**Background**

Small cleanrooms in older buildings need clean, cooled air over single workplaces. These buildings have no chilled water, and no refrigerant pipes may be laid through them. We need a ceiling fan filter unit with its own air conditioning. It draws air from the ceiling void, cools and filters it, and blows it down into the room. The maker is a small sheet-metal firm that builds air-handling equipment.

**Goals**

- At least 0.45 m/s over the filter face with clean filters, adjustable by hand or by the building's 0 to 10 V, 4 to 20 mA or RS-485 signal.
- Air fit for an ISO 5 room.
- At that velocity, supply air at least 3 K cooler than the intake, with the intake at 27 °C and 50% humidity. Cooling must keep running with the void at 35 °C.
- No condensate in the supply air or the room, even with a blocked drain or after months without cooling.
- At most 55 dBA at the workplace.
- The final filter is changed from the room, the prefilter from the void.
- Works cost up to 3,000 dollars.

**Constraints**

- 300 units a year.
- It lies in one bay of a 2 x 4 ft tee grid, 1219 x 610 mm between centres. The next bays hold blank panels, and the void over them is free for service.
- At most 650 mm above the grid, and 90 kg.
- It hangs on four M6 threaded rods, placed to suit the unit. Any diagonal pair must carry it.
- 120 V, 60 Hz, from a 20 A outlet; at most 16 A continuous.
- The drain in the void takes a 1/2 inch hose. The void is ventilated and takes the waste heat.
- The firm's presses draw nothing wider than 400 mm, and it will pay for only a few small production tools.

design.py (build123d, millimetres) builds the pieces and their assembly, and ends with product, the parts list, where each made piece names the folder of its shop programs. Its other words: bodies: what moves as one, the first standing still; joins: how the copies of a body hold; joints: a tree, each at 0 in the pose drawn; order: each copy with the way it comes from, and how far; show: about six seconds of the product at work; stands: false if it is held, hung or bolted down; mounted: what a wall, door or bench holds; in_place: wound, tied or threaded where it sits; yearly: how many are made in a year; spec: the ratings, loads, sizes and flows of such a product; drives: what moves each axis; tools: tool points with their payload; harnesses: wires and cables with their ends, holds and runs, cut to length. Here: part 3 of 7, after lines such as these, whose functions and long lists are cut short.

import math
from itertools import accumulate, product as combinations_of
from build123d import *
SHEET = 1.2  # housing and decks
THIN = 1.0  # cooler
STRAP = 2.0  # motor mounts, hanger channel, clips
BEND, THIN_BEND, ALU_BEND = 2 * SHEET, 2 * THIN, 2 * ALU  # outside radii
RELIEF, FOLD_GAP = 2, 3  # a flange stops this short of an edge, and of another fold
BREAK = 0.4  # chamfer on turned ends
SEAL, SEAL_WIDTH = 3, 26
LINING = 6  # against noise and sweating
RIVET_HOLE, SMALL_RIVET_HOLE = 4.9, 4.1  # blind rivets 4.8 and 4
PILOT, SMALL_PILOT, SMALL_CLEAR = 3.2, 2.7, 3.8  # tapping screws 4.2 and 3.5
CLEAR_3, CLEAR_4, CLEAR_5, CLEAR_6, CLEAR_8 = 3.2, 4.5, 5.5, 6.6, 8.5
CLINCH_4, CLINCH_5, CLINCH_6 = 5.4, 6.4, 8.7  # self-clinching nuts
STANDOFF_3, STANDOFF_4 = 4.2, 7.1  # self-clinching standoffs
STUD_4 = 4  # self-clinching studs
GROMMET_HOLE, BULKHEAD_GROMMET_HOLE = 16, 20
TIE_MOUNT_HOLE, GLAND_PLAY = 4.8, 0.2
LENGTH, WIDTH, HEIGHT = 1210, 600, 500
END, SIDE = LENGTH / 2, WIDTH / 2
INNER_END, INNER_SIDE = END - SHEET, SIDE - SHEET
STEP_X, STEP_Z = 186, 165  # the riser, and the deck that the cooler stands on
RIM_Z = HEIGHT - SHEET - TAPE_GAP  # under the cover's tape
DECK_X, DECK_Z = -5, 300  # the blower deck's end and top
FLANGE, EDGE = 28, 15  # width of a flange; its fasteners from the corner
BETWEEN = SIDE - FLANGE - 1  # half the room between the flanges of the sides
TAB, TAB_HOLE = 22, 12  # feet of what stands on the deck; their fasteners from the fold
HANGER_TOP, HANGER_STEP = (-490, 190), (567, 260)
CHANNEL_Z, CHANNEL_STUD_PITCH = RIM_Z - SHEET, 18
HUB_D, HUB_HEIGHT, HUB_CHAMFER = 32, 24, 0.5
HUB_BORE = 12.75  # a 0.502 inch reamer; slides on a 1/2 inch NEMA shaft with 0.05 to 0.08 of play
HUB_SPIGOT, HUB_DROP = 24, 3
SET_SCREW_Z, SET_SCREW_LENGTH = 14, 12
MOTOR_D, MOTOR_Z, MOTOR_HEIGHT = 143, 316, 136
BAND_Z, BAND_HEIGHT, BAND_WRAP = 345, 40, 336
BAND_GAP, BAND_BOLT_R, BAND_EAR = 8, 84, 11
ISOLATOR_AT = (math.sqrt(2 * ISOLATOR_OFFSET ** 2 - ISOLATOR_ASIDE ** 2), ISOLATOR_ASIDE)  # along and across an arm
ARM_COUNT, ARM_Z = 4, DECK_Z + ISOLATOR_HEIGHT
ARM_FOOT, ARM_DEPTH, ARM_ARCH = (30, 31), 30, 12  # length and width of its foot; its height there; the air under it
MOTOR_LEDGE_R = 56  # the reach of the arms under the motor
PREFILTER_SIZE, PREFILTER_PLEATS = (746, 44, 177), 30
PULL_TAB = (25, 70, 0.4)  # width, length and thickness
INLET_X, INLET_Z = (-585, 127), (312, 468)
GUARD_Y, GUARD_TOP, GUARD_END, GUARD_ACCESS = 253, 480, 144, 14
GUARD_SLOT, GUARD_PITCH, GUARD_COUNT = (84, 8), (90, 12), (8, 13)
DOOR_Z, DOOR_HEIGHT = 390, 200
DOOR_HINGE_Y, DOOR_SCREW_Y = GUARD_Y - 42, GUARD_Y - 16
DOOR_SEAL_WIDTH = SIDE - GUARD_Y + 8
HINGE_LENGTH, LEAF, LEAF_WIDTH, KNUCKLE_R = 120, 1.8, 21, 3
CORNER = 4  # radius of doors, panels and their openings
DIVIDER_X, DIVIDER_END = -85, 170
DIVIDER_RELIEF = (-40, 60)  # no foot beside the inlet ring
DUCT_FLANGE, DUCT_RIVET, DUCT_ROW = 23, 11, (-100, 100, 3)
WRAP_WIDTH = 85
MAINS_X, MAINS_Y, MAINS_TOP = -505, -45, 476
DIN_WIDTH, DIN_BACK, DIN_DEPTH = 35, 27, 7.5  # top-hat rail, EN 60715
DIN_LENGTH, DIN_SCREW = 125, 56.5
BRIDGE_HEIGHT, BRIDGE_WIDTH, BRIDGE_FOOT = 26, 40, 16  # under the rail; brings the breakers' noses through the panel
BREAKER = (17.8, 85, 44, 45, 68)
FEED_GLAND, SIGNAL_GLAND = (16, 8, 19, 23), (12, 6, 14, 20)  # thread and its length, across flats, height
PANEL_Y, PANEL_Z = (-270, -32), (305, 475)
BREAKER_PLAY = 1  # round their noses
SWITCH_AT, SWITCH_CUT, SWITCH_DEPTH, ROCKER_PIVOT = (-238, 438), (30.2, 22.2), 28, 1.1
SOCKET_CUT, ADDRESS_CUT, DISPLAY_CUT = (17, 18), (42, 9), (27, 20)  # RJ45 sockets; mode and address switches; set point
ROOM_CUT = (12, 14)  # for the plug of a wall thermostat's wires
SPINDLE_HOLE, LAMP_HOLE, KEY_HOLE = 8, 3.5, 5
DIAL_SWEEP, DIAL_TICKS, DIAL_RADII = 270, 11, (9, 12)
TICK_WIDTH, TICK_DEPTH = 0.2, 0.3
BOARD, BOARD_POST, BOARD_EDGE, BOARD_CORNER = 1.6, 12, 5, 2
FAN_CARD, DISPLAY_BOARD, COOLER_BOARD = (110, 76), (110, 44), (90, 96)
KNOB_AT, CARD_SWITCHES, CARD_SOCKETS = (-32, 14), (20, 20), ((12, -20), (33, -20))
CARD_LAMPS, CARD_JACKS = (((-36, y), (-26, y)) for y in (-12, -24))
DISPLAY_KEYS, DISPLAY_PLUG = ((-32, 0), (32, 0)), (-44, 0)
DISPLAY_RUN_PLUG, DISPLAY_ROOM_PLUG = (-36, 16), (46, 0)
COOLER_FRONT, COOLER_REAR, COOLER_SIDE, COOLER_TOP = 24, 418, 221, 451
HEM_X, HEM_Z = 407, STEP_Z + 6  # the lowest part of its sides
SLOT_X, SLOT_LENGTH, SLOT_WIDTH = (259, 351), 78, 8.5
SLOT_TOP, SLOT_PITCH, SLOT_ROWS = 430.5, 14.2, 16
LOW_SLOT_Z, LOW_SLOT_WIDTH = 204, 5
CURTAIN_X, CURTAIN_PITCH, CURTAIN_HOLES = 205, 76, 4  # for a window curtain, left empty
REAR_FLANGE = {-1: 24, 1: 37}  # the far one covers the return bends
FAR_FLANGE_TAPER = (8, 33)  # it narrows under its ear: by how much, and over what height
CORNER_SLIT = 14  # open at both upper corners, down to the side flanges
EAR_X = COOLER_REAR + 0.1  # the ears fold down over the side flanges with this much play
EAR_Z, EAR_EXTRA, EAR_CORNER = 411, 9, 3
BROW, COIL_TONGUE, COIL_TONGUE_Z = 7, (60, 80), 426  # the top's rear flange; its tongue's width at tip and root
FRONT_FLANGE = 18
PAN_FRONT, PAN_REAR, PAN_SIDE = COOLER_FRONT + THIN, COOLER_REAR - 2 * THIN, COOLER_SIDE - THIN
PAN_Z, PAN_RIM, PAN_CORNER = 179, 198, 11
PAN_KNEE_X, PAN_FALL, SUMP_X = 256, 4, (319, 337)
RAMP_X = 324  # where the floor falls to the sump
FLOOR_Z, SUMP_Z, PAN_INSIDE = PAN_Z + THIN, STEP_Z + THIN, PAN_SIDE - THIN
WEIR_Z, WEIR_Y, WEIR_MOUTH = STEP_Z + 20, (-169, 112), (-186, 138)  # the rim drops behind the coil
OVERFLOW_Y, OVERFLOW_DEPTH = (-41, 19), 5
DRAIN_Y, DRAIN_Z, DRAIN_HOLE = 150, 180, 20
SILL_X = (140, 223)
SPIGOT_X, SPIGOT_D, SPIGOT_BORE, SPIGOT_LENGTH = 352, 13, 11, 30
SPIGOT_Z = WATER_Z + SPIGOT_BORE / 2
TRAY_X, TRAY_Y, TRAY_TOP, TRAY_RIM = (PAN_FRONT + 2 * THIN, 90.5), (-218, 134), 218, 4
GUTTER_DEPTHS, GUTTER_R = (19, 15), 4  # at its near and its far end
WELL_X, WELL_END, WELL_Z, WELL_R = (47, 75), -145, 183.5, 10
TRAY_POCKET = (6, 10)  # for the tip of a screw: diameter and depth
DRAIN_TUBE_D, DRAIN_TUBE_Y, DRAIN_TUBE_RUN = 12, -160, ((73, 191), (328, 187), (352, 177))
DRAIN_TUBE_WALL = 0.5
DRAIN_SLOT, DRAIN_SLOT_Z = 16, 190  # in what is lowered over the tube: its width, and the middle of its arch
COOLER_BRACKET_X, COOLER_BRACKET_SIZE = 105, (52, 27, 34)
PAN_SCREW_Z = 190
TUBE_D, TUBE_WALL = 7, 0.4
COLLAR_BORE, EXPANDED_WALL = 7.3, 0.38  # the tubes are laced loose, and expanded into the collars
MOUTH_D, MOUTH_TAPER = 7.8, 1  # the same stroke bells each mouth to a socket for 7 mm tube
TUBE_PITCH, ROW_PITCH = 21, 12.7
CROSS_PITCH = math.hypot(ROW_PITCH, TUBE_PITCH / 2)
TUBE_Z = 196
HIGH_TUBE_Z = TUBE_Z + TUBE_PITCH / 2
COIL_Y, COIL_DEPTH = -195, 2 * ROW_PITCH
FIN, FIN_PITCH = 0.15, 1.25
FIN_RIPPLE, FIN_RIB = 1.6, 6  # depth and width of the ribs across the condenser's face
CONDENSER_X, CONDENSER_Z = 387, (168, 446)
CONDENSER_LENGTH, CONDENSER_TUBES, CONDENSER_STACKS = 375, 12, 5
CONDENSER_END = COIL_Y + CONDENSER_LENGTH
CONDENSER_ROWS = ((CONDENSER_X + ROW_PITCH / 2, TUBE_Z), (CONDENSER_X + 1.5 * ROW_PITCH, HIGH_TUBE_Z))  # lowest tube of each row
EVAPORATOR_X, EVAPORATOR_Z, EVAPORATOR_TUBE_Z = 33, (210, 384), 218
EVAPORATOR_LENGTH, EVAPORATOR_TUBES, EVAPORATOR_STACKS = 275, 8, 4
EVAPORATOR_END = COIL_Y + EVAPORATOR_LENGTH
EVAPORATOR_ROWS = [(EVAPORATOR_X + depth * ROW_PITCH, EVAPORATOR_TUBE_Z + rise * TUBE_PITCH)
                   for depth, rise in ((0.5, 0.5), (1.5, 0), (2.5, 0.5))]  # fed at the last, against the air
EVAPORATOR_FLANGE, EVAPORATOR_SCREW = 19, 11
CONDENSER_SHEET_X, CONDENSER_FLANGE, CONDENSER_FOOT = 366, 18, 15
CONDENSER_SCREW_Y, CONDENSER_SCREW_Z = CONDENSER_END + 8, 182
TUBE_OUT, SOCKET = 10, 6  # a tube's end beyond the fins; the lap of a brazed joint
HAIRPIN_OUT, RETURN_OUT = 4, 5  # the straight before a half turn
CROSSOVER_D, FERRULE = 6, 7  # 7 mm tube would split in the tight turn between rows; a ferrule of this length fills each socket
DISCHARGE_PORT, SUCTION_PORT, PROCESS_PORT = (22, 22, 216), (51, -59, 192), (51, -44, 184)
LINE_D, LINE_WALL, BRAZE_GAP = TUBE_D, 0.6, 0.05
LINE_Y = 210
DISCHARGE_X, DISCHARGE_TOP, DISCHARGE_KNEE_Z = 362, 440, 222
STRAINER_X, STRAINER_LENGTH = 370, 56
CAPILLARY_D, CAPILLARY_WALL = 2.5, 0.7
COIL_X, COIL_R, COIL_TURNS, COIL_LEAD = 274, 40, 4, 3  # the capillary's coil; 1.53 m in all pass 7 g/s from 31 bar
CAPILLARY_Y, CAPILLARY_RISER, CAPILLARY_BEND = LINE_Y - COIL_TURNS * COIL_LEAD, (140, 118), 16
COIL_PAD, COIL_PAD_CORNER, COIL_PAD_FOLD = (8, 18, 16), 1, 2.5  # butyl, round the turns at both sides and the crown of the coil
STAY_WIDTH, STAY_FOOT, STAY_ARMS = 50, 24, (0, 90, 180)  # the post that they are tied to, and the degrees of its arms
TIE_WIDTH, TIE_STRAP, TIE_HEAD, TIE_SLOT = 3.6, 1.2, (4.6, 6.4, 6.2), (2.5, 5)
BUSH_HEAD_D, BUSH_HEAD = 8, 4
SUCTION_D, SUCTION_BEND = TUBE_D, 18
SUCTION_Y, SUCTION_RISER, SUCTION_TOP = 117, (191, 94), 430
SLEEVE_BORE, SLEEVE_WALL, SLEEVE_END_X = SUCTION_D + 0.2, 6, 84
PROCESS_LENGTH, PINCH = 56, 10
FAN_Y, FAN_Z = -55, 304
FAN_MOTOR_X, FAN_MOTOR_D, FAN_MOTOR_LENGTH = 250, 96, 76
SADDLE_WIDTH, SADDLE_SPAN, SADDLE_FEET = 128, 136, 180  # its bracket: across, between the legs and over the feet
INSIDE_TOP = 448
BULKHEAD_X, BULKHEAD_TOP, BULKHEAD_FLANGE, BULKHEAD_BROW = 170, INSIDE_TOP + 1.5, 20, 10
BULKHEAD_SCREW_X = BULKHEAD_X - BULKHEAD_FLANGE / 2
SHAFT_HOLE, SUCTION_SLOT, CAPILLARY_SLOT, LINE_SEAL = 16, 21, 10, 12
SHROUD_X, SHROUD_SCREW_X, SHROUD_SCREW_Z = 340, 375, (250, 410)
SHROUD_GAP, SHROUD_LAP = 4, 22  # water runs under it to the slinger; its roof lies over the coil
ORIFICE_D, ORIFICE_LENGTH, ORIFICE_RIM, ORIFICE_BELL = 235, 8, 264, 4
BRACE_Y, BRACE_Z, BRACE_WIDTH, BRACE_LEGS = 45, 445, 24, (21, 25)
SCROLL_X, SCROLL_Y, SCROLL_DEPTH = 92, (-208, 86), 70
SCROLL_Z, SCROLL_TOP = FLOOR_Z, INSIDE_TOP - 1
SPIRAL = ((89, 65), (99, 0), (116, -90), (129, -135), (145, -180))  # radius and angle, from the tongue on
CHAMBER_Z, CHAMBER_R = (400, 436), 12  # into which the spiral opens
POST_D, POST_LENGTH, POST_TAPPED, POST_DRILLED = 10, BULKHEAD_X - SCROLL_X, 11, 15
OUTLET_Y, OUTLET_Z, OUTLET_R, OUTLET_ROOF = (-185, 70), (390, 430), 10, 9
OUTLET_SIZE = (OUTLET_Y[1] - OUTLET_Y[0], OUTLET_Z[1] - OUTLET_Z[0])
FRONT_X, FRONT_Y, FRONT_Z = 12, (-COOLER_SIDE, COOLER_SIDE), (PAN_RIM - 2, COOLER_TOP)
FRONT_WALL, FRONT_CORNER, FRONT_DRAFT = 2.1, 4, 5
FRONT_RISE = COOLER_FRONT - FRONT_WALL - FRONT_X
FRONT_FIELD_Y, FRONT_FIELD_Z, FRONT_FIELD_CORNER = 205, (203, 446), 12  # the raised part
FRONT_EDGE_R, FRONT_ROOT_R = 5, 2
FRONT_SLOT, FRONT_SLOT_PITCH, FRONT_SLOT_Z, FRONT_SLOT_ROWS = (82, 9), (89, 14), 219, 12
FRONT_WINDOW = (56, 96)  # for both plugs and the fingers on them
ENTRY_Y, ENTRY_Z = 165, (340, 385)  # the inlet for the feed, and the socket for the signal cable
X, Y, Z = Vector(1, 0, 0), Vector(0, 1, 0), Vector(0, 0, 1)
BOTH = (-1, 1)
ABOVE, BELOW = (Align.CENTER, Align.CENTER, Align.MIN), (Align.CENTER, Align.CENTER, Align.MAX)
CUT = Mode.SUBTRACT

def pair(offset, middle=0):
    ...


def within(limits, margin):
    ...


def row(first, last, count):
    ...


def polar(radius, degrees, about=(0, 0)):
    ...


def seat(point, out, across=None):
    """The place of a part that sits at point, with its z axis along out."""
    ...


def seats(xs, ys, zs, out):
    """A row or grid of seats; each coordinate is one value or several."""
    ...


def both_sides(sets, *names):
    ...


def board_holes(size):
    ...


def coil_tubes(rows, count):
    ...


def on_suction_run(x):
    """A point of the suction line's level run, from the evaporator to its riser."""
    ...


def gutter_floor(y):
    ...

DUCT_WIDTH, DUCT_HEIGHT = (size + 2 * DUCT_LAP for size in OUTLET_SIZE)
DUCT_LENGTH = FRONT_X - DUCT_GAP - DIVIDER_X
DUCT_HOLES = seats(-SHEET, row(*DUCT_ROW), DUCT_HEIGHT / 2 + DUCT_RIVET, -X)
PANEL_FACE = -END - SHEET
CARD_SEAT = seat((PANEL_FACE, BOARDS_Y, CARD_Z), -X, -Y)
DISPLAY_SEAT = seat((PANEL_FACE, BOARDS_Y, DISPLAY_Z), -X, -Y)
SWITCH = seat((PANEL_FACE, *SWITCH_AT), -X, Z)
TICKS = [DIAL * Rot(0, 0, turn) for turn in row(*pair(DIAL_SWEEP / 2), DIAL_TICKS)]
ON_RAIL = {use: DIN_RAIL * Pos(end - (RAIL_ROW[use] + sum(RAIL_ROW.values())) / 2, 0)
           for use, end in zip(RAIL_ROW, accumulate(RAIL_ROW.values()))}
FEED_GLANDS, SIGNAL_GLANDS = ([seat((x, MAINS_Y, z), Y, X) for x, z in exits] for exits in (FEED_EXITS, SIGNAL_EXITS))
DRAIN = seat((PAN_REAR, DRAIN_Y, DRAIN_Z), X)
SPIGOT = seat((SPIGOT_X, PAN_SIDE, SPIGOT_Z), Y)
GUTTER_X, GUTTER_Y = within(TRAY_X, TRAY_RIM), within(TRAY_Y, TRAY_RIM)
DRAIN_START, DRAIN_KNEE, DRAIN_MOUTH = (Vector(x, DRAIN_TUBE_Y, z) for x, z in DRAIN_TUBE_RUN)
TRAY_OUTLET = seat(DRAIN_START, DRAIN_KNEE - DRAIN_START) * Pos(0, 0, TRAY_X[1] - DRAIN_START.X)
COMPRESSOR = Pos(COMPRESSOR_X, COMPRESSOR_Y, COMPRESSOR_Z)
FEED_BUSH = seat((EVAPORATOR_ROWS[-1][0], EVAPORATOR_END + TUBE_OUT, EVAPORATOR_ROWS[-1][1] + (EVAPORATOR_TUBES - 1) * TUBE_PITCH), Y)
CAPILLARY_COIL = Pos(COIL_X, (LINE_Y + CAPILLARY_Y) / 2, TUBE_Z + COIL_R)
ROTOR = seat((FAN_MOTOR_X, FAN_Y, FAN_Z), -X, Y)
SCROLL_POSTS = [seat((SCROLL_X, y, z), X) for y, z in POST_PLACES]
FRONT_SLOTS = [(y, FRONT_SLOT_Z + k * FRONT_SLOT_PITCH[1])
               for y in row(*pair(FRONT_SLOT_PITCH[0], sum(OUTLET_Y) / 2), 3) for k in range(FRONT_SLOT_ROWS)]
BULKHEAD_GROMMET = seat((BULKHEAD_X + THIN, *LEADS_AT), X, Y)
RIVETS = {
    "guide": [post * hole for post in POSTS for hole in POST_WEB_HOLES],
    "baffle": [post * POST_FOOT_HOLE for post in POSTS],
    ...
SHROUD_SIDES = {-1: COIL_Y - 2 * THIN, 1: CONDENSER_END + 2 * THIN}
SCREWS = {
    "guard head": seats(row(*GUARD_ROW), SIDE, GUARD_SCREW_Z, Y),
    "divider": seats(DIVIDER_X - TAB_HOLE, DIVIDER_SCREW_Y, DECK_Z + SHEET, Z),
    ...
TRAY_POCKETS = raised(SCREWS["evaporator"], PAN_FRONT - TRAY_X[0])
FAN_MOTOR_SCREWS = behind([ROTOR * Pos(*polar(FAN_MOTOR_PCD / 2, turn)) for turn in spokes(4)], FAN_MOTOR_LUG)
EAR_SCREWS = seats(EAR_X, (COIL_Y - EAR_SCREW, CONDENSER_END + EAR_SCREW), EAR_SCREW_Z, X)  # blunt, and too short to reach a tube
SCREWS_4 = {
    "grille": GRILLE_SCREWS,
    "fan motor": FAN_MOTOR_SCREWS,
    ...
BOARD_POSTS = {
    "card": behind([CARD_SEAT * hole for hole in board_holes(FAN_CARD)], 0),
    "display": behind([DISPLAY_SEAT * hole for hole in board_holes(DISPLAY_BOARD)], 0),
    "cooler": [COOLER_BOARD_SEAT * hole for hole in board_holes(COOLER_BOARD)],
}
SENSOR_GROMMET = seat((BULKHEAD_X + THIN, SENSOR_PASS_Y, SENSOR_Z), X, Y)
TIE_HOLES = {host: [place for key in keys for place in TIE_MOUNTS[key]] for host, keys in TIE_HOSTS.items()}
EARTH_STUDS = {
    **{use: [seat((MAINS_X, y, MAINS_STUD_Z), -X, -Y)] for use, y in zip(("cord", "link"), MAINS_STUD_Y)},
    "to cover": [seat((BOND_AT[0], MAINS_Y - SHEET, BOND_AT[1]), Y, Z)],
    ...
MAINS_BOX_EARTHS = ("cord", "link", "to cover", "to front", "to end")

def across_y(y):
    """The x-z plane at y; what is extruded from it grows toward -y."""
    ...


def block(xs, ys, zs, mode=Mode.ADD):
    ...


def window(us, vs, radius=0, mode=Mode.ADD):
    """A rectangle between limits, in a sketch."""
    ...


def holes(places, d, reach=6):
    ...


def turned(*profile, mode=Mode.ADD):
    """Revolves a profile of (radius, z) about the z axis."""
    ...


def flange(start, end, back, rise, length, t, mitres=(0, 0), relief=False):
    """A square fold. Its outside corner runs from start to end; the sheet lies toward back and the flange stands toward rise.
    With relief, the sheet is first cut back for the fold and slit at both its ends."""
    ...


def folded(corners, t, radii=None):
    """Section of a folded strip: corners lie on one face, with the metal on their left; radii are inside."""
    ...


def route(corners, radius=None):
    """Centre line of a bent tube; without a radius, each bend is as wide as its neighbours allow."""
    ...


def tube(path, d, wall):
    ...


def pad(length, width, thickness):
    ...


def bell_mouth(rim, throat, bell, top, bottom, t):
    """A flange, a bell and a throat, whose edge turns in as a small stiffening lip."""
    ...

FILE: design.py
def make_wheel_hub():
    bore, spigot, r = HUB_BORE / 2, HUB_SPIGOT / 2, HUB_D / 2
    with BuildPart() as hub:
        turned((bore, -HUB_DROP), (spigot, -HUB_DROP), (spigot, SHEET), (r, SHEET), (r, HUB_HEIGHT), (bore, HUB_HEIGHT))
        lower, _, upper = hub.edges().filter_by(GeomType.CIRCLE).group_by(Axis.Z)
        chamfer(lower + upper, HUB_CHAMFER)
        with Locations(seat((0, 0, SET_SCREW_Z), X)):
            Cylinder(3, r + 1, align=ABOVE, mode=CUT)  # M6
    return hub.part


def make_belly_band():
    r, ear, opening = MOTOR_D / 2, BAND_GAP / 2, 180 - BAND_WRAP / 2
    end = polar(r, opening)  # where the hoop runs out on its tangent
    knee = (end[0] + (end[1] - ear) * math.tan(math.radians(opening)), ear)
    with BuildPart() as band:
        with BuildSketch():
            Circle(r + STRAP)
            Circle(r, mode=CUT)
            Polygon((0, 0), polar(MOTOR_D, -opening), polar(MOTOR_D, opening), align=None, mode=CUT)
            lug = add(folded([end, knee, (BAND_BOLT_R + BAND_EAR, ear)], STRAP))
            mirror(lug.faces(), about=Plane.XZ)
        extrude(amount=BAND_HEIGHT)
        holes(seats(BAND_BOLT_R, 0, BAND_HEIGHT / 2, Y), CLEAR_6, BAND_GAP)
    return band.part


def make_motor_arm():
    """Welded to the band; the motor stands on its ledge."""
    root, top, ledge = MOTOR_D / 2 + STRAP, BAND_Z + BAND_HEIGHT - ARM_Z - 3, MOTOR_Z - ARM_Z
    heel, toe = pair(ARM_FOOT[0] / 2, ISOLATOR_AT[0])
    with BuildPart() as arm:
        with BuildSketch(Plane.XZ):
            Polygon((root, ledge), (MOTOR_LEDGE_R, ledge), (MOTOR_LEDGE_R, ledge - 6), (root + 8, ledge - 10), (root + ARM_DEPTH, ARM_ARCH),
                    (heel, ARM_ARCH), (heel, 2 * STRAP), (toe, 2 * STRAP), (toe, ARM_DEPTH), (root + 12, top), (root, top), align=None)
        extrude(amount=STRAP / 2, both=True)
        flange((heel, -STRAP / 2, 0), (toe, -STRAP / 2, 0), Z, Y, ARM_FOOT[1], STRAP)
        holes([Pos(*ISOLATOR_AT)], CLEAR_6)
    return arm.part

def make_fan_guard():
    """The slotted screen behind the prefilter, which is also its channel."""
    start, stop, face = 4 - END, GUARD_END + SHEET, GUARD_Y - SHEET
    floor, edge = DECK_Z + SHEET, INNER_SIDE - 0.5
    with BuildPart() as guard:
        with BuildSketch(Plane.YZ.offset(start)):
            add(folded([(edge, floor), (GUARD_Y, floor), (GUARD_Y, GUARD_TOP), (INNER_SIDE, GUARD_TOP), (INNER_SIDE, RIM_Z - 3.5)], SHEET))
        extrude(amount=stop - BEND - start)
        flange((stop, face, DECK_Z + 4), (stop, face, GUARD_TOP - FOLD_GAP), -X, Y, edge - face, SHEET)
        with BuildSketch(across_y(GUARD_Y)):
            with Locations((sum(INLET_X) / 2, sum(INLET_Z) / 2)):
                with GridLocations(*GUARD_PITCH, *GUARD_COUNT):
                    Rectangle(*GUARD_SLOT)
        extrude(amount=SHEET, mode=CUT)
        block(pair(CHANNEL_STUD_PITCH, HANGER_TOP[0]), (GUARD_Y, SIDE), (GUARD_TOP + 7, RIM_Z), CUT)  # passes the studs of the rear side
        with BuildSketch(Plane.XY.offset(GUARD_TOP)):  # a socket reaches their nuts from the intake
            with Locations((HANGER_TOP[0], SIDE - EDGE)):
                SlotCenterToCenter(CHANNEL_STUD_PITCH, GUARD_ACCESS)
        extrude(amount=SHEET, mode=CUT)
        holes(SCREWS["guard head"], PILOT)
    return guard.part


def make_prefilter():
    length, depth, height = PREFILTER_SIZE
    folds = [(x, (depth / 2 - 2) * (-1) ** k) for k, x in enumerate(row(8 - length / 2, length / 2 - 8, 2 * PREFILTER_PLEATS + 1))]
    with BuildPart() as prefilter:
        Box(length, depth, height)
        Box(length - 20, depth, height - 20, mode=CUT)
        with BuildSketch():
            Polygon(*[(x, y - 1) for x, y in folds], *[(x, y + 1) for x, y in folds[::-1]], align=None)
        extrude(amount=height / 2 - 8, both=True)
        wide, long, t = PULL_TAB  # lies folded behind the door
        block((-length / 2 - 3 * t, -length / 2), pair(wide / 2), (-long, 0))
        block((-length / 2 - 2 * t, -length / 2), pair(wide / 2), (-long, -2 * t), CUT)
    return prefilter.part


def make_prefilter_door():
    with BuildPart() as door:
        with BuildSketch(Plane.YZ.offset(KNUCKLE_R - LEAF)):
            window((KNUCKLE_R + 1, SIDE - DOOR_HINGE_Y), pair(DOOR_HEIGHT / 2), CORNER)
            with Locations((DOOR_SCREW_Y - DOOR_HINGE_Y, 0)):
                Circle(CLEAR_5 / 2, mode=CUT)
        extrude(amount=-SHEET)
    return door.part


def make_door_seal():
    return pad(DOOR_SEAL_WIDTH, DOOR_HEIGHT - CORNER, SEAL)


def make_divider():
    """Keeps the cold discharge from the cooler's intake; fresh air passes its rear edge."""
    edge, top = 1 - INNER_SIDE, HEIGHT - SHEET - LINING + 1.5
    with BuildPart() as divider:
        with BuildSketch(Plane.YZ.offset(DIVIDER_X)):
            window((edge, DIVIDER_END - BEND), (DECK_Z + BEND, top))
            window((edge, -BETWEEN + 1), (top - 7, top), mode=CUT)
            window(OUTLET_Y, OUTLET_Z, CORNER, CUT)
        extrude(amount=-SHEET)
        flange((DIVIDER_X, edge, DECK_Z), (DIVIDER_X, DIVIDER_RELIEF[0], DECK_Z), Z, -X, TAB, SHEET)
        flange((DIVIDER_X, DIVIDER_RELIEF[1], DECK_Z), (DIVIDER_X, DIVIDER_END - BEND, DECK_Z), Z, -X, TAB, SHEET)
        flange((DIVIDER_X, DIVIDER_END, DECK_Z + BEND + 1), (DIVIDER_X, DIVIDER_END, top), -Y, -X, TAB, SHEET)
        holes(RIVETS["duct"], RIVET_HOLE)
        holes(SCREWS["divider"], CLEAR_4)
    return divider.part


def make_duct_half():
    y, z = DUCT_WIDTH / 2, DUCT_HEIGHT / 2
    with BuildPart() as duct:
        with BuildSketch(Plane.YZ):
            add(folded([(y, 0), (y, z), (-y, z), (-y, 0)], SHEET))
        extrude(amount=DUCT_LENGTH)
        flange((0, 10 - y, z - SHEET), (0, y - 10, z - SHEET), X, Z, DUCT_FLANGE, SHEET, relief=True)
        holes(DUCT_HOLES, RIVET_HOLE)
    return duct.part


def make_duct_wrap():
    """Seals the seams of the cold duct and keeps it from sweating."""
    with BuildPart() as wrap:
        with BuildSketch(Plane.YZ.offset(DUCT_LENGTH / 2)):
            RectangleRounded(DUCT_WIDTH + 2 * SEAL, DUCT_HEIGHT + 2 * SEAL, BEND + SEAL)
            RectangleRounded(DUCT_WIDTH, DUCT_HEIGHT, BEND, mode=CUT)
        extrude(amount=WRAP_WIDTH / 2, both=True)
    return wrap.part


def make_duct_gasket():
    with BuildPart() as gasket:
        with BuildSketch():
            Rectangle(DUCT_WIDTH + 10, DUCT_HEIGHT + 10)
            Rectangle(*OUTLET_SIZE, mode=CUT)
        extrude(amount=LINING)
    return gasket.part


# ---------------------------------------------------------------- mains box and control panel

def make_mains_box():
    """Closed by the deck, the front side and the end wall."""
    near, far, depth = 0.5 - INNER_SIDE, MAINS_Y - BEND, MAINS_X + INNER_END - 2
    with BuildPart() as box:
        block((MAINS_X - SHEET, MAINS_X), (near, far), (DECK_Z + BEND, MAINS_TOP - BEND))
        flange((MAINS_X, near, MAINS_TOP), (MAINS_X, far, MAINS_TOP), -Z, -X, depth, SHEET)
        flange((MAINS_X, near, DECK_Z), (MAINS_X, far, DECK_Z), Z, -X, TAB, SHEET)
        flange((MAINS_X, MAINS_Y, DECK_Z + BEND), (MAINS_X, MAINS_Y, MAINS_TOP - BEND), -Y, -X, depth + 1.5, SHEET)
        holes(RIVETS["mains box"], RIVET_HOLE)
        holes(FEED_GLANDS, FEED_GLAND[0] + GLAND_PLAY)
        holes(SIGNAL_GLANDS, SIGNAL_GLAND[0] + GLAND_PLAY)
        holes(TIE_HOLES["Mains box"], TIE_MOUNT_HOLE)
        holes(SCREWS["transformer"], PILOT)
        holes([place for key in MAINS_BOX_EARTHS for place in EARTH_STUDS[key]], STUD_4)
    return box.part


def make_breaker_bridge():
    """Carries the top-hat rail so far forward that the breakers are reset from outside, with the box shut."""
    side, toe, foot = BRIDGE_WIDTH / 2, BRIDGE_WIDTH / 2 + BRIDGE_FOOT, SHEET - BRIDGE_HEIGHT
    with BuildPart() as bridge:
        with BuildSketch(Plane.YZ):
            add(folded([(toe, foot), (side, foot), (side, 0), (-side, 0), (-side, foot), (-toe, foot)], SHEET))
        extrude(amount=DIN_LENGTH / 2, both=True)
        holes(seats(pair(DIN_SCREW), 0, 0, Z), PILOT)
    return bridge.part


def panel_blank():
    with BuildPart() as panel:
        with BuildSketch(Plane.YZ.offset(PANEL_FACE)):
            window(PANEL_Y, PANEL_Z, CORNER)
        extrude(amount=SHEET)
        with BuildSketch(Plane(SWITCH)):
            Rectangle(*SWITCH_CUT)
        with BuildSketch(Plane(CARD_SEAT)):
            with Locations(KNOB_AT):
                Circle(SPINDLE_HOLE / 2)
            with Locations(*CARD_SOCKETS):
                Rectangle(*SOCKET_CUT)
            with Locations(CARD_SWITCHES):
                Rectangle(*ADDRESS_CUT)
            with Locations(*CARD_LAMPS, *CARD_JACKS):
                Circle(LAMP_HOLE / 2)
        with BuildSketch(Plane(DISPLAY_SEAT)):
            Rectangle(*DISPLAY_CUT)
            with Locations(*DISPLAY_KEYS):
                Circle(KEY_HOLE / 2)  # colder, warmer
            with Locations(DISPLAY_ROOM_PLUG):
                Rectangle(*ROOM_CUT)
        extrude(amount=-SHEET, mode=CUT)
        with BuildSketch(Plane(ON_RAIL["blower"])):  # for the noses of the three breakers
            RectangleRounded(3 * BREAKER[0] + 2 * BREAKER_PLAY, BREAKER[3] + 2 * BREAKER_PLAY, BREAKER_PLAY)
        extrude(amount=DIN_DEPTH + BREAKER[4], mode=CUT)
        holes(SCREWS["panel"], CLEAR_4)
        holes(BOARD_POSTS["card"] + BOARD_POSTS["display"], STANDOFF_3)
        holes(EARTH_STUDS["panel"], STUD_4)
    return panel.part


def make_control_panel():
    with BuildPart() as panel:
        add(panel_blank())
        with BuildSketch(*[Plane(tick) for tick in TICKS]):  # the speed dial
            window(pair(TICK_WIDTH / 2), DIAL_RADII)
        extrude(amount=-TICK_DEPTH, mode=CUT)
    return panel.part


def circuit_board(size):
    with BuildPart() as board:
        with BuildSketch():
            RectangleRounded(*size, BOARD_CORNER)
        extrude(amount=BOARD)
        holes(board_holes(size), CLEAR_3)
    return board.part


def make_fan_card():
    with BuildPart() as card:
        add(circuit_board(FAN_CARD))
        holes([Pos(KNOB_AT[0], y) for y in pair(4.4, KNOB_AT[1])], 2.2)  # for the potentiometer's lugs
    return card.part


def make_display_board():
    return circuit_board(DISPLAY_BOARD)


def make_cooler_board():
    return circuit_board(COOLER_BOARD)


# ---------------------------------------------------------------- cooler: cabinet and pan

def make_cabinet():
    front, rear = COOLER_FRONT + THIN_BEND, COOLER_REAR - THIN - THIN_BEND
    eave, slit, corner = COOLER_TOP - 2 * THIN_BEND, COOLER_TOP - CORNER_SLIT, COOLER_SIDE - FOLD_GAP
    with BuildPart() as cabinet:
        with BuildSketch(Plane.YZ.offset(front)):
            add(folded([(COOLER_SIDE, HEM_Z), (COOLER_SIDE, COOLER_TOP), (-COOLER_SIDE, COOLER_TOP), (-COOLER_SIDE, HEM_Z)], THIN))
        extrude(amount=rear - front)
        with BuildSketch(Plane.XZ):  # the hem falls with the pan
            Polygon((front, HEM_Z), (HEM_X, HEM_Z), (SUMP_X[0], PAN_Z - PAN_FALL), (PAN_KNEE_X, PAN_Z), (front, PAN_Z), align=None)
            with Locations((BULKHEAD_SCREW_X, PAN_Z)):
                SlotCenterToCenter(2 * (PAN_SCREW_Z - PAN_Z), 12, rotation=90)  # passes the bulkhead's screw
            with Locations(*[(x, SLOT_TOP - k * SLOT_PITCH) for x in SLOT_X for k in range(SLOT_ROWS)]):
                SlotOverall(SLOT_LENGTH, SLOT_WIDTH)
            with Locations(*[(x, LOW_SLOT_Z) for x in SLOT_X]):
                SlotOverall(SLOT_LENGTH, LOW_SLOT_WIDTH)
            with Locations(*[(CURTAIN_X, LOW_SLOT_Z + k * CURTAIN_PITCH) for k in range(CURTAIN_HOLES)]):
                Circle(CLEAR_4 / 2)
        extrude(amount=SIDE, both=True, mode=CUT)
        for way in BOTH:
            y = way * COOLER_SIDE
            flange((COOLER_REAR - THIN, y, HEM_Z), (COOLER_REAR - THIN, y, slit), -X, -way * Y, REAR_FLANGE[way], THIN)
            flange((COOLER_FRONT, y, PAN_RIM + RELIEF), (COOLER_FRONT, y, eave), X, -way * Y, FRONT_FLANGE, THIN)
        with BuildSketch(Plane.YZ.offset(PAN_REAR)):
            with Locations((CONDENSER_SCREW_Y - 3, HEM_Z)):
                SlotCenterToCenter(2 * (CONDENSER_SCREW_Z - HEM_Z), 20, rotation=90)  # passes the condenser's screw
            edge, (less, run) = COOLER_SIDE - REAR_FLANGE[1], FAR_FLANGE_TAPER
            Polygon((edge, HEM_Z), (edge + less, HEM_Z), (edge + less, EAR_Z - run), (edge, EAR_Z), align=None)
        extrude(amount=THIN, mode=CUT)
        with BuildSketch(across_y(COOLER_SIDE)):  # passes the drain spigot
            with Locations((SPIGOT_X, HEM_Z)):
                SlotCenterToCenter(2 * (SPIGOT_Z - HEM_Z), SPIGOT_D + 7, rotation=90)
        extrude(amount=THIN, mode=CUT)
        block((rear, EAR_X - THIN_BEND), pair(corner), (COOLER_TOP - THIN, COOLER_TOP))
        flange((EAR_X, -corner, COOLER_TOP), (EAR_X, corner, COOLER_TOP), -X, -Z, BROW, THIN)
        with BuildSketch(Plane.YZ.offset(EAR_X)):  # an ear over each side flange, and a tongue that steadies the coil
            for way in BOTH:
                window((way * corner, way * (COOLER_SIDE - REAR_FLANGE[way] - EAR_EXTRA)), (EAR_Z, eave), EAR_CORNER)
            tip, root = (width / 2 for width in COIL_TONGUE)
            Polygon((-tip, COIL_TONGUE_Z), (tip, COIL_TONGUE_Z), (root, eave), (-root, eave), align=None)
        extrude(amount=-THIN)
        holes(EAR_SCREWS + both_sides(SCREWS, "cabinet", "cooler bracket"), CLEAR_4)
        holes(SCREWS["front"], PILOT)
        holes(EARTH_STUDS["cabinet"], STUD_4)
    return cabinet.part


def make_pan_wall():
    plan = [(PAN_FRONT, -PAN_SIDE), (PAN_REAR, -PAN_SIDE), (PAN_REAR, PAN_SIDE), (PAN_FRONT, PAN_SIDE)]
    with BuildPart() as wall:
        with BuildSketch(Plane.XY.offset(STEP_Z)):
            add(folded(plan, THIN, [PAN_CORNER - THIN] * 2))
        extrude(amount=PAN_RIM - STEP_Z)
        with BuildSketch(Plane.XZ):
            Polygon((PAN_FRONT, STEP_Z), (SUMP_X[1], STEP_Z), (SUMP_X[0], PAN_Z - PAN_FALL), (PAN_KNEE_X, PAN_Z), (PAN_FRONT, PAN_Z),
                    align=None)
        extrude(amount=SIDE, both=True, mode=CUT)
        with BuildSketch(Plane.YZ.offset(PAN_REAR)):
            Polygon((WEIR_MOUTH[0], PAN_RIM), (WEIR_Y[0], WEIR_Z), (WEIR_Y[1], WEIR_Z), (WEIR_MOUTH[1], PAN_RIM), align=None)
            window(OVERFLOW_Y, pair(OVERFLOW_DEPTH, WEIR_Z))
        extrude(amount=-THIN, mode=CUT)
        holes([DRAIN], DRAIN_HOLE)
        holes([SPIGOT], SPIGOT_D + 0.2)
        holes(SCREWS["condenser"] + both_sides(SCREWS, "bulkhead"), CLEAR_4)
        holes(both_sides(SCREWS, "cabinet", "cooler bracket"), PILOT)
    return wall.part


def make_pan_floor():  # folded and seam-welded into the wall in place of a drawn pan
    section = [(PAN_FRONT, PAN_RIM), (PAN_FRONT, PAN_Z), (RAMP_X, PAN_Z), (SUMP_X[1], STEP_Z), (PAN_REAR - THIN, STEP_Z)]
    with BuildPart() as floor:
        with BuildSketch(Plane.XZ):
            add(folded(section, THIN))
        extrude(amount=PAN_INSIDE, both=True)
        fillet(floor.edges().filter_by(Axis.Z).group_by(Axis.X)[-1], PAN_CORNER - THIN)
        holes(SCREWS["evaporator"], CLEAR_4)
        holes(EARTH_STUDS["pan"], STUD_4)
    return floor.part


def make_sill():
    """A channel under the shallow part of the pan, which stands on the step."""
    with BuildPart() as sill:
        with BuildSketch(Plane.XZ):
            add(folded([(SILL_X[1], STEP_Z), (SILL_X[1], PAN_Z), (SILL_X[0], PAN_Z), (SILL_X[0], STEP_Z)], THIN))
        extrude(amount=PAN_SIDE, both=True)
    return sill.part


def make_drip_tray():
    """Lies under the evaporator and its bends; its gutter falls to a well, from which the drain tube leads to the sump."""
    with BuildPart() as tray:
        block(TRAY_X, TRAY_Y, (FLOOR_Z, TRAY_TOP))
        with BuildSketch(Plane.XY.offset(TRAY_TOP)):
            window(GUTTER_X, GUTTER_Y, GUTTER_R)
        extrude(amount=-GUTTER_DEPTHS[0], mode=CUT)
        with BuildSketch(Plane.YZ.offset(TRAY_X[0])):  # the fall
            Polygon(*[(y, FLOOR_Z) for y in GUTTER_Y], *[(y, gutter_floor(y)) for y in GUTTER_Y[::-1]], align=None)
        extrude(amount=TRAY_X[1] - TRAY_X[0])
        with BuildSketch(Plane.XY.offset(TRAY_TOP)):
            window(WELL_X, (GUTTER_Y[0], WELL_END), WELL_R)
        extrude(amount=WELL_Z - TRAY_TOP, mode=CUT)
        holes([TRAY_OUTLET], DRAIN_TUBE_D, TRAY_X[1] - sum(WELL_X) / 2)
        holes(TRAY_POCKETS, *TRAY_POCKET)
    return tray.part


def drain_path():
    return route([DRAIN_START, DRAIN_KNEE, DRAIN_MOUTH], 2 * DRAIN_TUBE_D)


def make_drain_tube():
    """The duckbill on its mouth lets no air up it, so it fills even over a dry sump. The 35 mm from the sump's water
    up to the tray's probe then outweigh 340 Pa of suction, and the 45 mm to its rim 440 Pa."""
    return tube(drain_path(), DRAIN_TUBE_D, DRAIN_TUBE_WALL)


def line_slot(y, z, width, mode=CUT):
    """In a sketch across x: a slot from the pan's floor up to a line."""
    with Locations((y, (SUMP_Z + z) / 2)):
        SlotCenterToCenter(z - SUMP_Z, width, rotation=90, mode=mode)


def drain_slot(mode=CUT):
    line_slot(DRAIN_TUBE_Y, DRAIN_SLOT_Z, DRAIN_SLOT, mode)


def make_cooler_bracket():
    length, foot, height = COOLER_BRACKET_SIZE
    back = Pos(-COOLER_BRACKET_X, -COOLER_SIDE, -STEP_Z)
    with BuildPart() as bracket:
        with BuildSketch(Plane.YZ):
            add(folded([(0, height), (0, 0), (foot, 0)], SHEET))
        extrude(amount=length / 2, both=True)
        holes([back * place for place in SCREWS["cooler bracket", 1] + SCREWS["cooler foot"]], CLEAR_4)
    return bracket.part


def front_form(depth, margin=0):
    """All that lies behind the front cover's face, from that depth under its outside; margin widens the rim."""
    rim, face = COOLER_FRONT - FRONT_WALL + depth, FRONT_X + depth
    with BuildPart() as form:
        with BuildSketch(Plane.YZ.offset(rim)):
            window(within(FRONT_Y, -margin), within(FRONT_Z, -margin), FRONT_CORNER)
        extrude(amount=FRONT_WALL + margin)
        with BuildSketch(Plane.YZ.offset(rim)):
            window(pair(FRONT_FIELD_Y - depth), within(FRONT_FIELD_Z, depth), FRONT_FIELD_CORNER - depth)
        extrude(amount=-FRONT_RISE, taper=FRONT_DRAFT)
        for x, radius, wires in ((face, FRONT_EDGE_R - depth, Face.wires), (rim, FRONT_ROOT_R + depth, Face.inner_wires)):
            level = min(form.faces().filter_by(Plane.YZ), key=lambda flat: abs(flat.center().X - x))
            fillet(wires(level).edges(), radius)
    return form.part


def make_front_cover():
    with BuildPart() as cover:
        add(front_form(0))
        add(front_form(FRONT_WALL), mode=CUT)
        with BuildSketch(Plane.YZ.offset(FRONT_X)):
            window(OUTLET_Y, OUTLET_Z, OUTLET_R)
            with Locations(*FRONT_SLOTS):
                SlotOverall(*FRONT_SLOT)
            with Locations((ENTRY_Y, sum(ENTRY_Z) / 2)):
                RectangleRounded(*FRONT_WINDOW, OUTLET_R)
        extrude(amount=FRONT_WALL, mode=CUT)
        holes(SCREWS["front"], CLEAR_4)
    return cover.part


# ---------------------------------------------------------------- cooler: coils and lines

def fin_stack(outline, tubes, length):
    """Plate fins as the press stacks them along z; the collar at each hole reaches the next fin. Several stacks make a coil."""
    with BuildPart() as fin:
        with BuildSketch():
            Polygon(*outline, align=None)
        extrude(amount=FIN)
        with Locations(*tubes):
            Cylinder(COLLAR_BORE / 2 + FIN, FIN_PITCH, align=ABOVE)
            Cylinder(COLLAR_BORE / 2, FIN_PITCH, align=ABOVE, mode=CUT)
    first, *others = (fin.solid().moved(Pos(0, 0, k * FIN_PITCH)) for k in range(round(length / FIN_PITCH)))
    return first.fuse(*others, glue=True)


def condenser_fin():
    """Outline, tubes and length of a stack; the teeth of its edge run across the coil's face as ribs, one behind each tube."""
    (low, high), trough = CONDENSER_Z, COIL_DEPTH - FIN_RIPPLE
    levels = [HIGH_TUBE_Z + k * TUBE_PITCH - low for k in range(CONDENSER_TUBES)]
    teeth = [point for z in levels for point in ((COIL_DEPTH, z - FIN_RIB / 2), (trough, z + FIN_RIB / 2))]
    outline = [(0, 0), (trough, 0), *teeth, (trough, high - low), (0, high - low)]
    tubes = [(x - CONDENSER_X, z - low) for x, z in coil_tubes(CONDENSER_ROWS, CONDENSER_TUBES)]
    return outline, tubes, CONDENSER_LENGTH / CONDENSER_STACKS


def evaporator_fin():
    (low, high), depth = EVAPORATOR_Z, len(EVAPORATOR_ROWS) * ROW_PITCH
    outline = [(0, 0), (depth, 0), (depth, high - low), (0, high - low)]
    tubes = [(x - EVAPORATOR_X, z - low) for x, z in coil_tubes(EVAPORATOR_ROWS, EVAPORATOR_TUBES)]
    return outline, tubes, EVAPORATOR_LENGTH / EVAPORATOR_STACKS


def make_condenser_fins():
    return fin_stack(*condenser_fin())


def make_evaporator_fins():
    return fin_stack(*evaporator_fin())


def condenser_sheet(way, y):
    top, foot = CONDENSER_Z[1], PAN_REAR - THIN
    with BuildPart() as sheet:
        with BuildSketch(across_y(y)):
            window((CONDENSER_SHEET_X, foot - THIN_BEND), (SUMP_Z, top))
            window((CONDENSER_SHEET_X, PAN_REAR - THIN_BEND), (PAN_RIM + RELIEF, top))
            with Locations(*coil_tubes(CONDENSER_ROWS, CONDENSER_TUBES)):
                Circle(COLLAR_BORE / 2, mode=CUT)
        extrude(amount=-way * THIN)
        flange((PAN_REAR, y, PAN_RIM + RELIEF), (PAN_REAR, y, top), -X, way * Y, CONDENSER_FLANGE, THIN)  # against the cabinet
        flange((foot, y, SUMP_Z), (foot, y, PAN_RIM - 6), -X, way * Y, CONDENSER_FOOT, THIN)  # against the pan
        holes(EAR_SCREWS, CLINCH_4)
        holes(SCREWS["condenser"] + SCREWS["shroud", way], PILOT)
    return sheet.part


def make_near_condenser_sheet():
    return condenser_sheet(-1, COIL_Y)


def make_far_condenser_sheet():
    return condenser_sheet(1, CONDENSER_END)


def evaporator_sheet(way, y):
    """Stands on the rims of the drip tray, and shuts the gutter to air but not to water; its leg is screwed to the pan."""
    face, top = PAN_FRONT + THIN, EVAPORATOR_Z[1]
    with BuildPart() as sheet:
        with BuildSketch(across_y(y)):
            window((face + THIN_BEND, TRAY_X[1]), (TRAY_TOP, top))
            window(within(GUTTER_X, 1), (gutter_floor(y) + FOLD_GAP, TRAY_TOP))
            with Locations(*coil_tubes(EVAPORATOR_ROWS, EVAPORATOR_TUBES)):
                Circle(COLLAR_BORE / 2, mode=CUT)
        extrude(amount=-way * THIN)
        flange((face, y, TRAY_TOP), (face, y, top), X, way * Y, EVAPORATOR_FLANGE, THIN)
        block((face, face + THIN), (y + way * FOLD_GAP, y + way * EVAPORATOR_FLANGE), (FLOOR_Z + RELIEF, TRAY_TOP))
        holes(SCREWS["evaporator"] + SCREWS["thermistor"], PILOT)
        holes(SCREWS["front"], 8)  # passes a screw of the front cover
    return sheet.part


def make_near_evaporator_sheet():
    return evaporator_sheet(-1, COIL_Y)


def make_far_evaporator_sheet():
    return evaporator_sheet(1, EVAPORATOR_END)


def u_turn(span, ends, straight_to):
    """Two legs along z, from ends to straight_to, where a half turn joins them."""
    r = span / 2
    crown = straight_to + math.copysign(r, straight_to - ends)
    with BuildLine(Plane.XZ) as path:
        Line((-r, ends), (-r, straight_to))
        ThreePointArc((-r, straight_to), (0, crown), (r, straight_to))
        Line((r, straight_to), (r, ends))
    return path.wire()


def hairpin_path(length):
    return u_turn(TUBE_PITCH, length + TUBE_OUT, -HAIRPIN_OUT)


def return_path(span):
    return u_turn(span, -SOCKET, RETURN_OUT)


def discharge_path():
    port, (x, z) = COMPRESSOR.position + DISCHARGE_PORT, CONDENSER_ROWS[1]
    return route([port - Z * SOCKET, (port.X, port.Y, DISCHARGE_TOP), (DISCHARGE_X, LINE_Y, DISCHARGE_TOP),
                  (DISCHARGE_X, LINE_Y, DISCHARGE_KNEE_Z), (x, LINE_Y, z), (x, CONDENSER_END + TUBE_OUT - SOCKET, z)], 2 * LINE_D)


def liquid_path():
    x, z = CONDENSER_ROWS[0]
    return route([(x, CONDENSER_END + TUBE_OUT - SOCKET, z), (x, LINE_Y, z), (STRAINER_X - SOCKET, LINE_Y, z)], 2 * LINE_D)


def suction_loop(start, end):
    """Corners of the loop that takes up the compressor's shake, from a height over its port to an x on the cold side."""
    port = COMPRESSOR.position + SUCTION_PORT
    return [port + Z * start, (port.X, port.Y, SUCTION_TOP), (*SUCTION_RISER, SUCTION_TOP), *map(on_suction_run, (SUCTION_RISER[0], end))]


def suction_path():
    x, z = EVAPORATOR_ROWS[0]
    return route([*suction_loop(-SOCKET, x), (x, EVAPORATOR_END + TUBE_OUT - SOCKET, z)], SUCTION_BEND)

def capillary_path():
    start, end, (x, y) = STRAINER_X - STRAINER_LENGTH + SOCKET, FEED_BUSH.position - Y * SOCKET, CAPILLARY_RISER
    helix = Edge.make_helix(COIL_LEAD, COIL_TURNS * COIL_LEAD, COIL_R, lefthand=True)
    coil = Plane((COIL_X, LINE_Y, TUBE_Z + COIL_R), x_dir=-Z, z_dir=-Y) * helix
    tail = route([(COIL_X, CAPILLARY_Y, TUBE_Z), (x, CAPILLARY_Y, TUBE_Z), (x, y, TUBE_Z), (x, y, end.Z), (end.X, y, end.Z), end],
                 CAPILLARY_BEND)
    return Wire([Edge.make_line((start, LINE_Y, TUBE_Z), (COIL_X, LINE_Y, TUBE_Z)), coil, *tail.edges()])


def hairpin_blank(length):
    return tube(hairpin_path(length), TUBE_D, TUBE_WALL)


def hairpin(length):
    """As expanded into the fins and both tube sheets; at the end of that stroke a punch on each rod bells the mouth."""
    root, mouth = -2 * THIN - MOUTH_TAPER, length + TUBE_OUT
    drawn, expanded = (TUBE_D - 2 * TUBE_WALL, TUBE_D), (COLLAR_BORE - 2 * EXPANDED_WALL, COLLAR_BORE)
    belled = (LINE_D + 2 * BRAZE_GAP, MOUTH_D)
    stations = {root: drawn, root + MOUTH_TAPER: expanded, mouth - SOCKET - MOUTH_TAPER: expanded, mouth - SOCKET: belled, mouth: belled}
    inside, outside = ([(sizes[k] / 2, z) for z, sizes in stations.items()] for k in (0, 1))
    with BuildPart() as leg:
        turned(*outside, *inside[::-1])
    with BuildPart() as pin:
        add(tube(u_turn(TUBE_PITCH, root, -HAIRPIN_OUT), TUBE_D, TUBE_WALL))
        with Locations(*[(x, 0) for x in pair(TUBE_PITCH / 2)]):
            add(leg.part)
    return pin.part


def make_condenser_hairpin():
    return hairpin(CONDENSER_LENGTH)


def make_evaporator_hairpin():
    return hairpin(EVAPORATOR_LENGTH)


def make_return_bend():
    return tube(return_path(TUBE_PITCH), LINE_D, LINE_WALL)


def make_crossover_bend():
    return tube(return_path(CROSS_PITCH), CROSSOVER_D, LINE_WALL)


def make_ferrule():
    return sleeve(CROSSOVER_D + 2 * BRAZE_GAP, LINE_D, FERRULE)


def make_discharge_line():
    return tube(discharge_path(), LINE_D, LINE_WALL)


def make_liquid_line():
    return tube(liquid_path(), LINE_D, LINE_WALL)


def make_suction_line():
    return tube(suction_path(), SUCTION_D, TUBE_WALL)


def make_suction_sleeve():
    """Closed round the line after brazing; keeps it from sweating wherever the drip tray isn't under it."""
    return tube(route(suction_loop(8, SLEEVE_END_X), SUCTION_BEND), SLEEVE_BORE + 2 * SLEEVE_WALL, SLEEVE_WALL)


def make_capillary():
    return tube(capillary_path(), CAPILLARY_D, CAPILLARY_WALL)


def make_coil_stay():
    """Stands on the pan's floor; the capillary's coil is tied to its three arms, where its lowest mode is about 90 Hz."""
    thick, wide, high = COIL_PAD
    back, floor = wide / 2 + STRAP, FLOOR_Z - CAPILLARY_COIL.position.Z
    with BuildPart() as stay:
        with BuildSketch(across_y(back)):
            window(pair(STAY_WIDTH / 2), (floor + 2 * STRAP, 0))
            with Locations(*[Rot(0, 0, turn) for turn in STAY_ARMS]):
                window((-high / 2, COIL_R + thick / 2), pair(high / 2), STRAP)
                window((COIL_R - thick / 2 - TIE_SLOT[0], COIL_R - thick / 2), pair(TIE_SLOT[1] / 2), mode=CUT)
        extrude(amount=STRAP)
        flange((-STAY_WIDTH / 2, back, floor), (STAY_WIDTH / 2, back, floor), Z, -Y, STAY_FOOT, STRAP)
    return stay.part


def make_process_tube():
    """The circuit is evacuated and charged through it; then its end is pinched and brazed shut."""
    pinch = PROCESS_LENGTH - PINCH
    neck, width = pinch - 1.2 * LINE_D, math.pi * (LINE_D - LINE_WALL) / 2 + LINE_WALL
    with BuildPart() as stub:
        Cylinder(LINE_D / 2, neck, align=ABOVE)
        with BuildSketch(Plane.XY.offset(pinch)):
            SlotOverall(width, 2 * LINE_WALL)
        extrude(amount=PINCH)
        for wall, mode in ((0, Mode.ADD), (LINE_WALL, CUT)):
            with BuildSketch(Plane.XY.offset(neck)):
                Circle(LINE_D / 2 - wall)
            with BuildSketch(Plane.XY.offset(pinch)):
                SlotOverall(width - 2 * wall, max(2 * (LINE_WALL - wall), 0.1))
            loft(mode=mode)
        Cylinder(LINE_D / 2 - LINE_WALL, neck, align=ABOVE, mode=CUT)
    return stub.part


def make_feed_bush():  # takes the capillary into the evaporator's first tube
    bore, spigot = CAPILLARY_D / 2 + BRAZE_GAP, LINE_D / 2
    with BuildPart() as bush:
        Cylinder(spigot, SOCKET, align=BELOW)
        chamfer(bush.edges().sort_by(Axis.Z)[0], BREAK)
        Cylinder(BUSH_HEAD_D / 2, BUSH_HEAD, align=ABOVE)
        Hole(bore)
    return bush.part


# ---------------------------------------------------------------- cooler: fans and air guides

def make_bulkhead():  # its foot and its slots are bedded in mastic, which is left off
    face, half, foot, suction = BULKHEAD_X + THIN, PAN_INSIDE - THIN_BEND, FLOOR_Z, on_suction_run(BULKHEAD_X)
    with BuildPart() as bulkhead:
        with BuildSketch(Plane.YZ.offset(BULKHEAD_X)):
            window(pair(half), (foot, BULKHEAD_TOP - THIN_BEND))
            with Locations((FAN_Y, FAN_Z)):
                Circle(SHAFT_HOLE / 2, mode=CUT)
            line_slot(suction.Y, suction.Z, SUCTION_SLOT)
            line_slot(CAPILLARY_Y, TUBE_Z, CAPILLARY_SLOT)
            drain_slot()
        extrude(amount=THIN)
        for way in BOTH:
            flange((face, way * PAN_INSIDE, foot), (face, way * PAN_INSIDE, INSIDE_TOP - RELIEF), -way * Y, -X, BULKHEAD_FLANGE, THIN)
        flange((BULKHEAD_X, -half, BULKHEAD_TOP), (BULKHEAD_X, half, BULKHEAD_TOP), -Z, X, BULKHEAD_BROW, THIN)
        holes(SCREWS["control box"] + SCREWS_4["post rear"], CLEAR_4)
        holes(both_sides(SCREWS, "bulkhead") + SCREWS["lead clip"], PILOT)
        holes([BULKHEAD_GROMMET], BULKHEAD_GROMMET_HOLE)
        holes([SENSOR_GROMMET], GROMMET_HOLE)
    return bulkhead.part


def make_motor_bracket():
    foot, (low, high), toes = BULKHEAD_X + THIN + STRAP, pair(SADDLE_SPAN / 2, FAN_Z), pair(SADDLE_FEET / 2, FAN_Z)
    with BuildPart() as bracket:
        with BuildSketch(across_y(FAN_Y)):
            add(folded([(foot, toes[0]), (foot, low), (FAN_MOTOR_X, low), (FAN_MOTOR_X, high), (foot, high), (foot, toes[1])], STRAP))
        extrude(amount=SADDLE_WIDTH / 2, both=True)
        holes([ROTOR], FAN_MOTOR_D + 2)
        holes(FAN_MOTOR_SCREWS, CLINCH_4)
    return bracket.part


def make_brace():
    """Ties the top of the shroud to the bulkhead."""
    front, (rear_tip, front_tip) = BULKHEAD_X + THIN, (BRACE_Z - leg for leg in BRACE_LEGS)
    with BuildPart() as brace:
        with BuildSketch(across_y(BRACE_Y)):
            add(folded([(SHROUD_X, rear_tip), (SHROUD_X, BRACE_Z), (front, BRACE_Z), (front, front_tip)], SHEET))
        extrude(amount=BRACE_WIDTH / 2, both=True)
        holes(SCREWS["brace"], PILOT)
        holes(TIE_HOLES["Brace"], TIE_MOUNT_HOLE)
    return brace.part


def make_shroud():
    web, low = [y - way * THIN_BEND for way, y in SHROUD_SIDES.items()], SUMP_Z + SHROUD_GAP
    with BuildPart() as shroud:
        with BuildSketch(Plane.YZ.offset(SHROUD_X)):
            window(web, (low, INSIDE_TOP - THIN_BEND))
            with Locations((FAN_Y, FAN_Z)):
                Circle(ORIFICE_D / 2 + THIN + ORIFICE_BELL, mode=CUT)
            drain_slot()
        extrude(amount=THIN)
        for way, y in SHROUD_SIDES.items():
            flange((SHROUD_X, y, low), (SHROUD_X, y, INSIDE_TOP - THIN_BEND), -way * Y, X, CONDENSER_X - SHROUD_X - 3, THIN)
        flange((SHROUD_X, web[0], INSIDE_TOP), (SHROUD_X, web[1], INSIDE_TOP), -Z, X, CONDENSER_X - SHROUD_X + SHROUD_LAP, THIN)
        holes(both_sides(SCREWS, "shroud") + SCREWS["brace"], CLEAR_4)
        holes(SCREWS["sump probe"], PILOT)
        holes(TIE_HOLES["Shroud"], TIE_MOUNT_HOLE)
    return shroud.part


def make_orifice_ring():
    """Its bell faces the incoming air, and its throat reaches into the fan's band."""
    with BuildPart() as ring:
        bell_mouth(ORIFICE_RIM, ORIFICE_D, ORIFICE_BELL, THIN, -ORIFICE_LENGTH, THIN)
    return ring.part


def scroll_cavity():
    """The spiral round the evaporator wheel, which opens into a chamber along the top."""
    tongue, side, bottom, quarter, throat = (polar(radius, angle, (FAN_Y, FAN_Z)) for radius, angle in SPIRAL)
    far, (floor, roof) = OUTLET_Y[1], CHAMBER_Z
    with BuildSketch(Plane.YZ.offset(SCROLL_X)) as cavity:
        with BuildLine():
            ThreePointArc(tongue, side, bottom)
            ThreePointArc(bottom, quarter, throat)
            Polyline(throat, (throat[0], roof), (far, roof), (far, floor), (tongue[0], floor), tongue)
        make_face()
        fillet([corner for corner in cavity.vertices() if corner.Y > roof - 1 or corner.X > far - 1], CHAMBER_R)
    return cavity.sketch


def make_scroll():
    with BuildPart() as scroll:
        block((SCROLL_X, BULKHEAD_X), SCROLL_Y, (SCROLL_Z, SCROLL_TOP))
        extrude(scroll_cavity(), SCROLL_DEPTH, dir=X, mode=CUT)
        with BuildSketch(Plane.YZ.offset(SCROLL_X)):
            drain_slot(Mode.ADD)
        extrude(amount=POST_LENGTH, mode=CUT)
        holes([ROTOR], SHAFT_HOLE, FAN_MOTOR_X)
        holes(SCROLL_POSTS, POST_D, BULKHEAD_X)
    return scroll.part
